**Hand-over after customer visit: wire garden cloche**

The customer is a garden chain selling to home growers. They want a wire garden cloche: an open-bottomed bell set over one plant to keep off rabbits, squirrels, birds and hens. Sun, rain and bees must still reach the plant. Volume is 60,000 a year, sold in packs of six.

**Plant and bed**
- Plants are up to 320 mm tall and 260 mm wide at the soil, and narrower higher up.
- They stand 400 mm apart. Neighbouring cloches must not touch with their tops shut.
- No opening may pass a 25 mm ball.

**Setting and lifting**
- The beds are dug and mulched, so the anchoring must reach at least 65 mm into the ground.
- A kneeling adult pushes it in with both hands, with up to 150 N.
- It comes out again by one finger in a thick glove (22 mm), with a pull of up to 100 N.

**Daily use**
- The gardener waters and prunes from above while the cloche stays in the soil. A hand with secateurs needs 130 mm clear.
- The top must stay open by itself, because both hands are busy.
- Opening and shutting take one gloved hand and no more than 30 N.
- There must be no loose pieces. Their present cloche comes back with parts missing.

**Other points**
- Mass is 0.7 kg at most each, because customers carry the pack of six to the car.
- Colour is black. It stays outdoors in wet soil and should last three growing seasons.
- The customer names no product standard.
- The aim is a factory cost of 10 dollars apiece.

Processes and suppliers are open.

The designer's answer:

## What the bed and the gardener load

- **Pushing in:** 150 N on the frame, 37.5 N on each of four anchors.
- **Lifting:** 100 N at the top centre. If the top opens about one side, half goes through the hinge and 50 N through whatever holds the other side.
- **Knock on the open top:** 10 N sideways at its far edge.

## Layout

| Choice | Taken | Weighed against it | Why that loses |
|---|---|---|---|
| Body | Cone, 302 mm to 162 mm between wire middles, with a dome | Cylinder of the base's width | 26% more netting on the wall (273,000 against 216,000 mm²) for room the plant doesn't use, and a much larger lid |
| Access | Hinged dome | Lift-off lid | A loose piece |
| Anchors | Four of the eight ribs run on as stakes | Separate pegs | Loose pieces again |
| Crown | Washer under eight rib ends | Four hoops crossing | Four 3 mm wires stack 12 mm high |
| Netting | 20 mm cells | 25 mm; 13 mm | 25 mm leaves about 2 mm under the ball before a cell is pulled out of shape; 13 mm adds about 0.1 kg and more ends to weld |

## One wire gauge, set by the stakes and the carton

The stakes follow the ribs, 13.7° from upright. A rib is then a straight cut length, and the stakes splay and grip. The price is bending at the base ring: 37.5 N × 19 mm = 711 N mm.

| Wire | Stake stress | Cloche mass |
|---|---|---|
| 2.5 mm | 463 MPa, over the 355 MPa yield | lighter |
| 3 mm | 268 MPa | 5.7 m of wire = 0.32 kg, plus 0.2 kg of netting |
| 4 mm | lower | about 0.76 kg, over the limit |

So the frame is 3 mm S355 wire. Stakes bent upright would lose the bending, but each would need forming.

## A dome that turns on its own rim

The body's top ring and the dome's rim are the same piece, one lying on the other with 0.2 mm for two 0.08 mm coats. Each has a straight at one side. Two 2 mm wire staples, 38 mm apart, pass over the rim's straight and are welded to the top ring. The rim turns inside them with 0.4 mm of play, and the bends at the straight's ends stop it sliding. Past upright, the dome falls back until it lies on the body at 189°, and stays there.

A 10 N side knock at the far edge puts 10 × 162/38 = 43 N on a staple, so the two stand as far apart as the straight allows.

The stake ribs also run on 7 mm past the top ring's welds, up inside the rim. Their lean leaves 0.7 mm between rib and rim, so they lead the dome on and centre it. The dome's ribs stand 4° round from them, which leaves 2.4 mm between the two.

## Keeping the spring's bend off its weld

Opposite the hinge, a leaf of 5 × 0.7 mm stainless 301 snaps under the top ring. It moves 6.0 mm to clear the ring, after about 1.4 mm of preload. Over 43 mm that gives 3 × 193,000 × 0.7 × 7.4/(2 × 43²) = 811 MPa if the root is rigid. Full-hard strip bears about 965 MPa, but strip softened by a spot weld doesn't. The foot therefore runs 13 mm up the rib and is welded only at its tail. A crimped clip at the root takes the bending.

The hook has 1.5 mm of play under the ring, for rings that are out of flat.

## Eight wires and a handle at the crown

Eight 3 mm wires can't meet at a point. Their flat heads stop 5.5 mm from the centre and are welded to a 22 mm washer. An eye of 2.5 mm wire stands between them and holds a loose lifting ring. At 100 N the ring sees 0.318 × 100 × 15.5/2.65 = 186 MPa.

## Pieces and processes

| Piece | Count | Material | Process and what it asks |
|---|---|---|---|
| Base ring | 1 | S355 wire, 3 mm | Rolled, butt-welded; square ends |
| Joint ring | 2 | same | Wire former, butt-welded; weld clear of the straight |
| Stake rib, short rib | 4 + 4 | same | Straightened and cut; chamfered ends |
| Dome rib | 8 | same | Wire former; plane bends |
| Lifting ring | 1 | same | Closed round a mandrel, butt-welded |
| Eye | 1 | S355 wire, 2.5 mm | Wire former; inside radius of one wire diameter |
| Hinge link | 2 | S355 wire, 2 mm | Wire former; goes on wide, then pinched to the ring |
| Crown ring | 1 | DC01, 1.5 mm | Blanked and pierced in one stroke; flat |
| Catch | 1 | Stainless 301 | Formed from flat wire; inside radius of four thicknesses |
| Catch clip | 1 | S355 flat wire, 4 × 1 mm | Formed as a U, crimped cold |

**Bought:** hexagonal netting to EN 10223-2, 20 mm cells in 1 mm mild steel wire, off the roll. The cost aim decides this, and also resistance welds in place of fasteners and powder with no zinc coat on the frame.

## Order of assembly

1. Lay the base ring, eight ribs and top ring in a jig, and weld the crossings.
2. Wrap the body netting, close its seam on a rib and spot-weld its ends to both rings.
3. Weld crown ring, dome ribs and rim in a second jig, then fit the dome netting.
4. Lay the lifting ring on the crown, set the eye over it and weld the eye.
5. Weld the catch's tail, then crimp the clip.
6. Set the dome on the body, drop the staples over the rim, and pinch and weld them.
7. Powder-coat the whole with the dome hanging open, so that the joint doesn't bond.

## Check against the brief

| Target | Verdict |
|---|---|
| Plant 320 × 260 mm | Met: 362 mm under the crown, 292 mm across at the ground |
| 400 mm spacing | Met: 336 mm across the stake tips |
| Sun, rain, bees | Met: open netting, about 18 mm clear between twists |
| 25 mm ball | To be tested: cut cells at the edges may open to about 21 mm |
| 65 mm into the soil | Met: 75 mm below the short ribs' ends, which touch first |
| Push of 150 N | To be tested: 268 MPa with all four stakes sharing; one that meets a stone alone will bend, as 150 N on it works out at about 1,073 MPa, far over the yield. Thicker stakes, or stakes bent upright below the base ring, must be worked out before release |
| Pull of 100 N | Missed: I estimate that the hook lets go near 107 N without friction, but near 67 N with the rings 0.6 mm out of line. A hook that holds 100 N with the rings that far out has still to be worked out, and the model doesn't have it. More reach bends the leaf further than the 811 MPa above allows for, and a stiffer leaf shuts harder, so reach, leaf and shutting force must be settled together |
| 22 mm finger | Met: 25 mm left beside the eye's wire |
| 130 mm opening | Met: 150 mm between opposite rib ends |
| Stays open | Met: rests at 189° |
| 30 N, one hand | To be tested: under 8 N to open; I estimate up to 11 N to shut at friction 0.6, pressed above the catch, and double that at the crown |
| No loose pieces | Met: the lifting ring is captive |
| 0.7 kg | Met: about 0.52 kg before coating |
| Packs of six | Not shown: how six nest, and the carton's size, have still to be worked out |
| Black | Met: every piece gets the black coat |
| Three seasons | To be tested: powder will wear at stakes, hinge and catch ramp, and the frame has no zinc beneath; whether its wire needs some must be settled before release |
| 10 dollars, at 60,000 a year | Not costed; served by stock netting, one main wire gauge, a shared joint ring and a single coat. The hand time for shaping and welding the netting has to be worked out first, for cost and output alike |

Three more points stay open. The catch has no outward stop, so a hard pull can set it; a stop must be added. The crown ring may yield slightly beside the eye's feet at full pull, and needs thicker or stronger sheet. The rim has little reserve in lifting: I estimate first yield near 134 N, which a pull test has to confirm.

design.py (build123d, millimetres) builds the pieces and their assembly, and ends with product, the parts list, where each made piece names the folder of its shop programs. Its other words: bodies: what moves as one, the first standing still; joins: how the copies of a body hold; joints: a tree, each at 0 in the pose drawn; after: joints that move first; holds_by: the pair that keeps a setting, or hand, or load; flexible: thin and springy; stops: copies that meet at the end of a range; order: each copy with the way it comes from, and how far; show: about six seconds of the product at work; set: formed after fitting; slack: loose by nature, but captive; digs: goes into the ground; in_place: wound, tied or threaded where it sits; limbs: a latch, tab or flap that bends as part of its piece; yearly: how many are made in a year; spec: the ratings, loads, sizes and flows of such a product.

FILE: design.py
"""Wire garden cloche: a staked cone and an opening dome of welded wire, both covered with hexagonal netting."""
from itertools import groupby
from math import acos, asin, atan2, cos, degrees, hypot, radians, sin, sqrt, tan

from build123d import *


# Frames; radii are to the middle of the wire
WIRE = 3
SET_DOWN = 0.05
RIBS = 8
BASE_R = 151
JOINT_R = 81  # the body's top ring and the dome's rim
JOINT_GAP = 0.2  # they lie on each other, with room for their two coats
BODY_H = 288
STAKE = 78  # from the middle of the base ring down to the tips
RIB_OVER = 2.5  # a rib runs on past its weld
PILOT = 7  # the stake ribs run on inside the rim, and their lean centres it
CHAMFER = 0.5  # on the straight ribs' cut ends
BEND_R = 4.5  # tightest bend in frame wire
DOME_R = 72
DOME_LEAN = 21  # of the dome's straight skirt
DOME_RIB_OVER = 1.2
DOME_TURN = 4  # the dome's ribs stand beside the body's, far enough for pilots and catch to pass

# Crown: a stamped washer under the flat heads of the dome ribs
CROWN_R = 11
CROWN_T = 1.5
CROWN_HOLE = 3  # for the jig's pin
HEAD_R = 5.5  # where the ribs end
HEAD_FLAT = 6

# Handle
EYE_WIRE = 2.5
EYE_R = 3.75
EYE_H = 8  # from the crown ring up to the lifting ring
LIFT_R = 15.5
LIFT_DROOP = 12  # it lies on the netting

# Hinge at the right: the rim turns in two staples on a straight of the joint rings, whose corners stop it endwise
HINGE_L = 40
LINK_WIRE = 2
LINK_LEG = 7.5
LINK_PLAY = 0.4  # all round the rim, before the coat
LINK_OPEN = 7.2  # from leg to leg as it goes on; the pinch bends it at its top, and narrows it beside the rim too
DOME_AJAR = 7  # the catch has left the top ring
DOME_OPEN = 188.8

# Catch: a leaf of flat spring wire on the left dome rib, which snaps under the top ring
CATCH_T = 0.7
CATCH_W = 5
CATCH_H = 35  # from the rim up the rib to the leaf's root
CATCH_FOOT = 13  # it lies along the rib above the root, and is welded at its tail only
CATCH_STEP = 35  # degrees; it steps up from its foot to pass over the netting
CATCH_PLAY = 1.5  # under the top ring, for rings that are out of flat
CATCH_PAST = 8  # degrees; the hook reaches past the ring's underside, so that a pull seats it
CATCH_RAMP = 14
CATCH_SLOPE = 50  # of the ramp, which the top ring pushes aside as the dome shuts
CATCH_CURL = 270  # the finger grip
CATCH_PRELOAD = 2  # degrees; it is bent further than it sits, and presses on the rim
CATCH_FREE = 10  # bent so far, it clears the top ring

# Clip: flat low-carbon wire, crimped round rib and foot at the leaf's root, which keeps the bending off the weld
CLIP_T = 1
CLIP_W = 4
CLIP_R = 1.5  # its corners, beside the foot's edges
CLIP_SEAM = 16  # degrees between its tips, behind the rib

# Hexagonal netting, EN 10223-2: woven stock off the roll, sheared, drawn over the frame and spot-welded to its rings
NET_WIRE = 1
MESH = 20  # from twist to twist across a cell
TWIST = 13
NET_PITCH = 22  # a twist and the single wires after it
HALF_TURNS = 3
TWIST_R = 0.6
NET_LIFT = -0.2  # it lies on the ribs, just inside the middle of the rings
NET_EDGE = 4  # the weave ends so far from a ring
DOME_EDGE = 8  # and so far from the rim, which leaves the hinge free
END_R = 2.1  # a cut end is bent round a frame wire
END_STEP = 2  # between places for cut ends
END_WELDED = range(-70, 30, 45)  # on a ring it ends at the outside, clear of the joint
END_WOUND = range(-45, 315, 45)  # at the seam it is closed round the rib, its tip tucked in
SEAM = 3  # degrees; the weave ends so far from that rib
CATCH_CELL = 12  # from the top ring down to the middle of the cell that the hook enters
BODY_SKEW = 22  # slope of the twists opposite the seam
DOME_SKEW = 41  # the catch's foot stands in one cell

RIB_STEP = 360 / RIBS
RIB_LIFT = SET_DOWN - WIRE  # the ribs lie inside the rings
LEAN = atan2(BASE_R - JOINT_R, BODY_H)
SLANT = hypot(BASE_R - JOINT_R, BODY_H)
SHORT_RIB = SLANT + 2 * RIB_OVER
STAKE_RIB = SLANT + PILOT + STAKE / cos(LEAN) + (RIB_LIFT - WIRE / 2 + CHAMFER) * tan(LEAN)
RING_PITCH = WIRE + JOINT_GAP
RIM_Z = STAKE + BODY_H + RING_PITCH
SHELL_R = DOME_R - RIB_LIFT  # the dome through the middle of its rim
SHELL_ARC = SHELL_R * radians(90 - DOME_LEAN)
SKIRT = (JOINT_R - SHELL_R * cos(radians(DOME_LEAN))) / sin(radians(DOME_LEAN))
RIM_S = SHELL_ARC + SKIRT
DOME_Z = SKIRT * cos(radians(DOME_LEAN)) - SHELL_R * sin(radians(DOME_LEAN))  # its centre, over the rim
HEAD_ANGLE = asin((HEAD_R + HEAD_FLAT) / (DOME_R - BEND_R))
CROWN_Z = RIM_Z + DOME_Z + (DOME_R - BEND_R) * cos(HEAD_ANGLE) + BEND_R + SET_DOWN - WIRE / 2
LIFT_Z = CROWN_Z + EYE_H
TO_STRAIGHT = JOINT_R / cos(radians(DOME_TURN)) - JOINT_R  # the first dome rib stands so much further out, on the hinge's straight
LINK_Y = HINGE_L / 2 * (1 - BEND_R / JOINT_R)
LINK_R = (WIRE + LINK_WIRE) / 2 + LINK_PLAY
LINK_PINCH = degrees(asin((LINK_PLAY + SET_DOWN) / RING_PITCH))
CATCH_R = 4.5 * CATCH_T  # four thicknesses inside
CATCH_TURN = 180 + DOME_TURN
FOOT_LIFT = RIB_LIFT + (WIRE + CATCH_T) / 2
ROOT_S = RIM_S - CATCH_H
CLIP_S = ROOT_S - CLIP_W / 2
CLIP_BACK = (WIRE + CLIP_T) / 2 + CATCH_T  # from the middle of the rib


def polar(r, azimuth, z=0):
    return Vector(r * cos(radians(azimuth)), r * sin(radians(azimuth)), z)


def on_cone(azimuth, s, lift):
    """A point s up the body's wall from the base ring, and lift outside it."""
    return polar(BASE_R - s * sin(LEAN) + lift * cos(LEAN), azimuth, s * cos(LEAN) + lift * sin(LEAN))


def on_dome(azimuth, s, lift):
    """A point s down the dome from its top, and lift outside it."""
    a, past = min(s, SHELL_ARC) / SHELL_R, max(s - SHELL_ARC, 0)
    return polar((SHELL_R + lift) * sin(a) + past * cos(a), azimuth, DOME_Z + (SHELL_R + lift) * cos(a) - past * sin(a))


def bent_wire(path, d):
    with BuildPart() as wire:
        with BuildSketch(Plane(path @ 0, z_dir=path % 0)):
            Circle(d / 2)
        sweep(path=path)
    return wire.part


def flat_wire(path, width, thickness, across):
    with BuildPart() as wire:
        with BuildSketch(Plane(path @ 0, x_dir=across, z_dir=path % 0)):
            Rectangle(width, thickness)
        sweep(path=path)
    return wire.part


def hoop(radius):
    """A ring of frame wire, butt-welded shut."""
    with BuildPart() as ring:
        Torus(radius, WIRE / 2)
    return ring.part


def straight_rib(length):
    """Its origin is at the upper end."""
    with BuildPart() as rib:
        with BuildSketch():
            Circle(WIRE / 2)
        extrude(amount=-length)
        chamfer(rib.edges().filter_by(GeomType.CIRCLE), CHAMFER)
    return rib.part


def make_base_ring():
    return hoop(BASE_R)


def joint_ring_path():
    """A long arc and three tangents; the middle one is the hinge's straight."""
    half = 2 * degrees(atan2(HINGE_L / 2, JOINT_R))
    with BuildLine() as path:
        FilletPolyline(polar(JOINT_R, -half), (JOINT_R, -HINGE_L / 2), (JOINT_R, HINGE_L / 2), polar(JOINT_R, half), radius=BEND_R)
        CenterArc((0, 0), JOINT_R, half, 360 - 2 * half)
    return path.wire()


def make_joint_ring():
    return bent_wire(joint_ring_path(), WIRE)


def make_crown_ring():
    """Its origin is on the upper face."""
    with BuildPart() as crown:
        with BuildSketch():
            Circle(CROWN_R)
            Circle(CROWN_HOLE / 2, mode=Mode.SUBTRACT)
        extrude(amount=-CROWN_T)
    return crown.part


def make_lifting_ring():
    return hoop(LIFT_R)


def make_short_rib():
    return straight_rib(SHORT_RIB)


def make_stake_rib():
    return straight_rib(STAKE_RIB)


def dome_rib_path():
    """Straight up from inside the rim, then an arc, and a flat head that laps on the crown ring."""
    foot = on_dome(0, RIM_S + DOME_RIB_OVER, RIB_LIFT)
    knee = on_dome(0, SHELL_ARC, RIB_LIFT)
    neck = on_dome(0, HEAD_ANGLE * SHELL_R, RIB_LIFT)
    head = Vector(HEAD_R + HEAD_FLAT, 0, neck.Z + BEND_R * (1 - cos(HEAD_ANGLE)))
    with BuildLine() as path:
        Line(foot, knee)
        arc = TangentArc(knee, neck, tangent=knee - foot)
        TangentArc(neck, head, tangent=arc % 1)
        Line(head, head - (HEAD_FLAT, 0, 0))
    return path.wire()


def make_dome_rib():
    return bent_wire(dome_rib_path(), WIRE)


def eye_path():
    """A staple that stands on the crown ring."""
    with BuildLine(Plane.XZ) as path:
        Line((EYE_R, 0), (EYE_R, EYE_H))
        CenterArc((0, EYE_H), EYE_R, 0, 180)
        Line((-EYE_R, EYE_H), (-EYE_R, 0))
    return path.wire()


def make_eye():
    return bent_wire(eye_path(), EYE_WIRE)


def hinge_link_path():
    """A staple over the rim. It goes on wider, with straight legs, and the welder's electrodes pinch them onto the top ring."""
    leg = LINK_LEG - LINK_R * radians(LINK_PINCH)
    with BuildLine(Plane.XZ) as path:
        bow = CenterArc((0, 0), LINK_R, -LINK_PINCH, 180 + 2 * LINK_PINCH)
        Line(bow @ 0 - (bow % 0) * leg, bow @ 0)
        Line(bow @ 1, bow @ 1 + (bow % 1) * leg)
    return path.wire()


def make_hinge_link():
    return bent_wire(hinge_link_path(), LINK_WIRE)


def catch_path():
    """Foot, step, a leaf that bears on the rim, a hook, its ramp, and a curl for the finger."""
    lean = radians(DOME_LEAN)
    tail, root = (Plane.XZ.to_local_coords(on_dome(0, s, FOOT_LIFT)) for s in (ROOT_S - CATCH_FOOT, ROOT_S))
    hook_z = CATCH_R * (1 + sin(lean)) - RING_PITCH - (WIRE + CATCH_T) / 2 - CATCH_PLAY
    hook = Vector(JOINT_R + (WIRE + CATCH_T) / 2 / cos(lean) - hook_z * tan(lean), hook_z)
    with BuildLine() as path:
        foot = RadiusArc(tail, root, SHELL_R + FOOT_LIFT)
        step = JernArc(root, foot % 1, CATCH_R, CATCH_STEP)
        knee = Axis(step @ 1, step % 1).intersect(Axis(hook, polar(1, 90 + DOME_LEAN)))
        leaf = FilletPolyline(step @ 1, knee, hook, radius=CATCH_R)
        seat = JernArc(hook, leaf % 1, CATCH_R, -90 - DOME_LEAN - CATCH_PAST)
        nose = JernArc(seat @ 1, seat % 1, CATCH_R, 180 + CATCH_PAST - CATCH_SLOPE)
        ramp = PolarLine(nose @ 1, CATCH_RAMP, -CATCH_SLOPE)
        JernArc(ramp @ 1, ramp % 1, CATCH_R, CATCH_CURL)
    return Plane.XZ * path.wire()


def make_catch():
    return flat_wire(catch_path(), CATCH_W, CATCH_T, (0, 1, 0))


def catch_clip_path():
    """Its back lies on the catch's foot, and its legs are closed behind the rib, which runs along z."""
    wrap = (WIRE + CLIP_T) / 2
    centre = Vector(CLIP_BACK - CLIP_R, CATCH_W / 2)
    turn = degrees(atan2(centre.Y, centre.X) + acos((wrap - CLIP_R) / centre.length))
    with BuildLine() as path:
        corner = CenterArc(centre, CLIP_R, 0, turn)
        tip = CenterArc((0, 0), wrap, turn, 180 - CLIP_SEAM / 2 - turn)
        Line(corner @ 1, tip @ 0)
        mirror(about=Plane.XZ)
        Line((CLIP_BACK, -CATCH_W / 2), corner @ 0)
    return path.wire()


def make_catch_clip():
    return flat_wire(catch_clip_path(), CLIP_W, CLIP_T, (0, 0, 1))


def strand(points):
    """One wire of the netting."""
    # its twists and ends are chains of short straights
    ways = [(b - a).normalized() for a, b in zip(points, points[1:])]
    side, sections = Plane(points[0], z_dir=ways[0]).x_dir, []
    for point, before, after in zip(points, ways[:1] + ways, ways + ways[-1:]):
        way = (before + after).normalized()
        side = (side - way * side.dot(way)).normalized()
        sections.append(Edge.make_circle(NET_WIRE / 2, Plane(point, side, way)))
    skin = [Face.make_surface_from_curves(a, b) for a, b in zip(sections, sections[1:])]
    return Solid(Shell([Face(Wire(sections[0])), *skin, Face(Wire(sections[-1]))]))


def ring_posts(ring, z):
    """Places for cut ends on a ring: middle, outward, across, and how far round they go."""
    count = int(ring.length / END_STEP)
    return [(ring @ (k / count) + (0, 0, z), (ring % (k / count)).cross(Axis.Z.direction), Axis.Z.direction, END_WELDED) for k in range(count)]


def joint_posts(z, hinge):
    """Those on a joint ring leave room for the catch, and for the hinge's (y, width)."""
    taken = [(polar(JOINT_R, CATCH_TURN, z), CATCH_W), *((Vector(JOINT_R, y, z), width) for y, width in hinge)]
    return [post for post in ring_posts(joint_ring_path(), z) if all((post[0] - at).length > width / 2 + WIRE for at, width in taken)]


def netting(surface, wrap, inside, posts, reach):
    """Flat netting that wrap lays on a surface, trimmed to inside; each cut end goes to the nearest free post."""
    columns, steps = int(reach / NET_PITCH) + 2, 2 * HALF_TURNS

    def point(u, v, turn):
        middle = surface(*wrap(u, v), NET_LIFT)
        across = (surface(*wrap(u, v + TWIST_R), NET_LIFT) - middle).normalized()
        outward = surface(*wrap(u, v), NET_LIFT + 1) - middle
        return middle + (across * cos(turn) + outward * sin(turn)) * TWIST_R

    def cut_end(last, cut_off):
        posts.sort(key=lambda post: (post[0] - last).length + (post[0] - cut_off).length)
        middle, outward, across, angles = posts.pop(0)
        across = across if across.dot(middle - last) > 0 else -across
        return [middle + (outward * cos(radians(a)) + across * sin(radians(a))) * END_R for a in angles]

    wires = []
    for way in (1, -1):
        for row in range(1 - 4 * columns, 4 * columns, 2):
            flat = [(i * NET_PITCH + TWIST * (k / steps - 0.5), (row + way * i) * MESH / 2, radians(90 * (k + 1 + way)))
                    for i in range(-columns, columns + 1) for k in range(steps + 1)]
            for kept, run in groupby(range(len(flat)), lambda n: inside(*wrap(*flat[n][:2]))):
                if kept and len(run := list(run)) > HALF_TURNS:
                    before, *points, after = (point(*spot) for spot in flat[run[0] - 1:run[-1] + 2])
                    wires.append(strand(cut_end(points[0], before)[::-1] + points + cut_end(points[-1], after)))
    return Compound(wires)


def make_body_netting():
    """A sector cut from the roll and wrapped round the cone; the catch lies in one cell, the seam on the right rib."""
    apex = BASE_R / sin(LEAN)

    def wrap(u, v):
        x, y, _ = polar(u, -BODY_SKEW) + polar(v, 90 - BODY_SKEW) + (0, SLANT - CATCH_CELL - apex)
        return CATCH_TURN + degrees(atan2(x, -y)) / sin(LEAN), apex - hypot(x, y)

    def inside(azimuth, s):
        return NET_EDGE < s < SLANT - NET_EDGE and SEAM < azimuth < 360 - SEAM

    seam = [(on_cone(0, s, RIB_LIFT), polar(cos(LEAN), 0, sin(LEAN)), Vector(0, 1, 0), END_WOUND)
            for s in range(2 * NET_EDGE, int(SLANT) - 2 * NET_EDGE, END_STEP)]
    rings = ring_posts(Edge.make_circle(BASE_R), 0) + joint_posts(BODY_H, [(-LINK_Y, LINK_WIRE), (LINK_Y, LINK_WIRE)])
    return netting(on_cone, wrap, inside, rings + seam, apex)


def make_dome_netting():
    """A disc cut from the roll and drawn down over the dome; the eye stands in its middle cell, and the ends over the hinge go to the rib."""
    # the surplus that is gathered toward the rim is spread evenly over the cells
    reach = RIM_S - DOME_EDGE
    rib = [(on_dome(DOME_TURN, reach - s, RIB_LIFT + TO_STRAIGHT), polar(cos(radians(DOME_LEAN)), DOME_TURN, sin(radians(DOME_LEAN))),
            polar(1, DOME_TURN + 90), END_WELDED) for s in range(0, DOME_EDGE, END_STEP)]
    return netting(on_dome, lambda u, v: (degrees(atan2(v, u)) + DOME_SKEW, hypot(u, v)),
                   lambda azimuth, s: s < reach, joint_posts(0, [(0, HINGE_L)]) + rib, reach)


if __name__ == "__main__":
    stake_rib, short_rib, dome_rib = make_stake_rib(), make_short_rib(), make_dome_rib()
    joint_ring, link = make_joint_ring(), make_hinge_link()
    body, dome = Pos(0, 0, STAKE), Pos(0, 0, RIM_Z)
    butt = Rot(0, 0, RIB_STEP / 2)  # a ring's butt weld lies between two ribs
    rib_place = body * Pos(on_cone(0, SLANT, RIB_LIFT)) * Rot(0, -degrees(LEAN), 0)
    clip_place = Pos(on_dome(0, CLIP_S, RIB_LIFT)) * Rot(0, degrees(CLIP_S / SHELL_R) - 90, 0)
    assembly = Compound(children=[
        body * butt * make_base_ring(),  # Base ring-1
        body * Pos(0, 0, BODY_H) * joint_ring,  # Joint ring-1
        *[Rot(0, 0, RIB_STEP * k) * rib_place * Pos(0, 0, PILOT) * stake_rib for k in range(0, RIBS, 2)],  # Stake rib
        *[Rot(0, 0, RIB_STEP * k) * rib_place * Pos(0, 0, RIB_OVER) * short_rib for k in range(1, RIBS, 2)],  # Short rib
        body * make_body_netting(),  # Body netting-1
        dome * joint_ring,  # Joint ring-2
        *[dome * Rot(0, 0, DOME_TURN + RIB_STEP * k) * Pos(0 if k else TO_STRAIGHT, 0, 0) * dome_rib for k in range(RIBS)],  # Dome rib
        Pos(0, 0, CROWN_Z) * make_crown_ring(),  # Crown ring-1
        Pos(0, 0, CROWN_Z) * make_eye(),  # Eye-1
        Pos(0, 0, LIFT_Z) * Rot(0, -LIFT_DROOP, 0) * Pos(-LIFT_R, 0, 0) * make_lifting_ring(),  # Lifting ring-1
        dome * make_dome_netting(),  # Dome netting-1
        *[Pos(JOINT_R, y, RIM_Z) * link for y in (-LINK_Y, LINK_Y)],  # Hinge link
        dome * Rot(0, 0, CATCH_TURN) * make_catch(),  # Catch-1
        dome * Rot(0, 0, CATCH_TURN) * clip_place * make_catch_clip(),  # Catch clip-1
    ])

TOP_RING, RIM, CATCH_RIB = "Joint ring-1", "Joint ring-2", "Dome rib-5"
BODY_RIBS = [f"{name}-{k + 1}" for name in ("Stake rib", "Short rib") for k in range(RIBS // 2)]
DOME_RIBS = [f"Dome rib-{k + 1}" for k in range(RIBS)]
LINKS = ["Hinge link-1", "Hinge link-2"]
FRAME = ["Base ring", "Joint ring", "Stake rib", "Short rib", "Dome rib", "Eye", "Lifting ring"]
STEEL = "structural steel S355"
SHEET_STEEL = "steel DC01"
SPRING_STEEL = "stainless spring steel 301"
NET_STEEL = "mild steel S235"  # annealed low-carbon wire, lightly galvanised
NETTING = f"hexagonal wire netting EN 10223-2, {MESH} x {NET_WIRE}"
CATCH_ROOT = on_dome(0, ROOT_S, FOOT_LIFT)

product = {
    "name": "Wire garden cloche",
    "yearly": 60000,
    "pieces": {
        **{name: {"folder": name.lower().replace(" ", "_"), "material": STEEL, "finish": "black paint"} for name in FRAME},
        "Crown ring": {"folder": "crown_ring", "material": SHEET_STEEL, "finish": "black paint"},
        "Hinge link": {"folder": "hinge_link", "material": STEEL, "finish": "black paint", "set": True},
        "Catch": {"folder": "catch", "material": SPRING_STEEL, "finish": "black paint", "flexible": True},
        "Catch clip": {"folder": "catch_clip", "material": STEEL, "finish": "black paint", "set": True},
        # only the roll is bought; the maker shears and shapes it by hand, and coats it with the frame
        "Body netting": {"bought": f"{NETTING}, a sector off the roll", "material": NET_STEEL, "finish": "black paint"},
        "Dome netting": {"bought": f"{NETTING}, a disc off the roll", "material": NET_STEEL, "finish": "black paint"},
    },
    "bodies": {
        "body": ["Base ring-1", TOP_RING, *BODY_RIBS, "Body netting-1", *LINKS],
        "dome": [RIM, *DOME_RIBS, "Crown ring-1", "Eye-1", "Dome netting-1", "Catch-1", "Catch clip-1"],
        "handle": ["Lifting ring-1"],
    },
    "joins": [
        # resistance welds, wire across wire
        *[[rib, ring, "weld"] for rib in BODY_RIBS for ring in ("Base ring-1", TOP_RING)],
        *[[rib, RIM, "weld"] for rib in DOME_RIBS],
        *[[link, TOP_RING, "weld"] for link in LINKS],
        # projection welds: the eight heads in one stroke, the eye's two feet in another
        *[[wire, "Crown ring-1", "weld"] for wire in [*DOME_RIBS, "Eye-1"]],
        # spot welds: one on the tail of the catch's foot, 2.5 from its end, and one on each cut end of the netting
        ["Catch-1", CATCH_RIB, "weld"],
        *[["Body netting-1", ring, "weld"] for ring in ("Base ring-1", TOP_RING)],
        *[["Dome netting-1", wire, "weld"] for wire in (RIM, "Dome rib-1")],
        ["Body netting-1", "Stake rib-1", "tie"],
        *[["Catch clip-1", wire, "crimp"] for wire in ("Catch-1", CATCH_RIB)],  # one crimp round both
    ],
    "joints": [
        {"name": "dome", "type": "hinge", "on": "body", "moves": "dome", "at": [JOINT_R, 0, RIM_Z], "axis": [0, 1, 0],
         "range": [0, DOME_OPEN], "after": {"catch": CATCH_FREE}, "holds_by": ["Catch-1", TOP_RING]},
        {"name": "handle", "type": "hinge", "on": "dome", "moves": "handle", "at": [0, 0, LIFT_Z], "axis": [0, 1, 0], "slack": True},
    ],
    "limbs": [
        {"name": "catch", "of": "Catch-1", "box": [[0, -CATCH_W, -CATCH_H], [2 * JOINT_R, CATCH_W, CATCH_ROOT.Z]],
         "at": list(polar(CATCH_ROOT.X, CATCH_TURN, RIM_Z + CATCH_ROOT.Z)), "axis": list(polar(1, CATCH_TURN - 90)), "range": [0, CATCH_FREE]},
    ],
    "stops": [
        {"joint": "dome", "at": 0, "between": [RIM, TOP_RING]},
        {"joint": "dome", "at": DOME_OPEN, "between": ["Dome netting-1", "Body netting-1"]},  # its skirt lies on the body
    ],
    "order": [
        # each frame is laid up in a jig and welded; the whole is powder-coated last, hung by its base ring with the dome fallen open
        {"put": ["Base ring-1"]},
        {"put": BODY_RIBS, "from": [0, 0, -1], "travel": 400},
        {"put": [TOP_RING], "from": [0, 0, 1], "travel": 20},
        {"put": ["Body netting-1"], "in_place": "wound"},
        {"group": "dome", "steps": [
            {"put": ["Crown ring-1"]},
            {"put": DOME_RIBS, "from": [0, 0, 1], "travel": 90},
            {"put": [RIM], "from": [0, 0, 1], "travel": 90},
            {"put": ["Dome netting-1"], "in_place": "wound"},
            {"put": ["Lifting ring-1"], "from": [0, 0, 1], "travel": 20},
            {"put": ["Eye-1"], "from": [0, 0, 1], "travel": 20},
            {"put": ["Catch-1"], "from": [-1, 0, 0], "travel": 50},
            {"put": ["Catch clip-1"], "from": list(polar(sin(CLIP_S / SHELL_R), CATCH_TURN, cos(CLIP_S / SHELL_R))), "travel": 30},
        ]},
        {"put": ["@dome"], "from": [0, 0, 1], "travel": 40},
        {"put": LINKS, "from": [0, 0, 1], "travel": 12},
    ],

    "show": [
        {"move": {"handle": 90 + LIFT_DROOP}, "seconds": 0.7},
        {"move": {"handle": 0}, "seconds": 0.5},
        {"move": {"catch": CATCH_FREE}, "seconds": 0.6},
        {"move": {"dome": DOME_AJAR}, "seconds": 0.3},
        {"move": {"dome": DOME_OPEN, "catch": 0}, "seconds": 1.6},
        {"move": {"dome": DOME_AJAR}, "seconds": 1.6},
        {"move": {"dome": 0, "catch": CATCH_FREE}, "seconds": 0.5},
        {"move": {"catch": 0}, "seconds": 0.2},
    ],
    "digs": BODY_RIBS[:RIBS // 2],  # it stands on the tips of the stakes until they are pushed in
    "spec": {"loads": [
        {"on": "Lifting ring-1", "newtons": 100, "way": [0, 0, 1], "at": [0, 0, LIFT_Z]},  # drawing the stakes
        {"on": TOP_RING, "newtons": 150, "way": [0, 0, -1]},  # pushing them in
    ]},
}
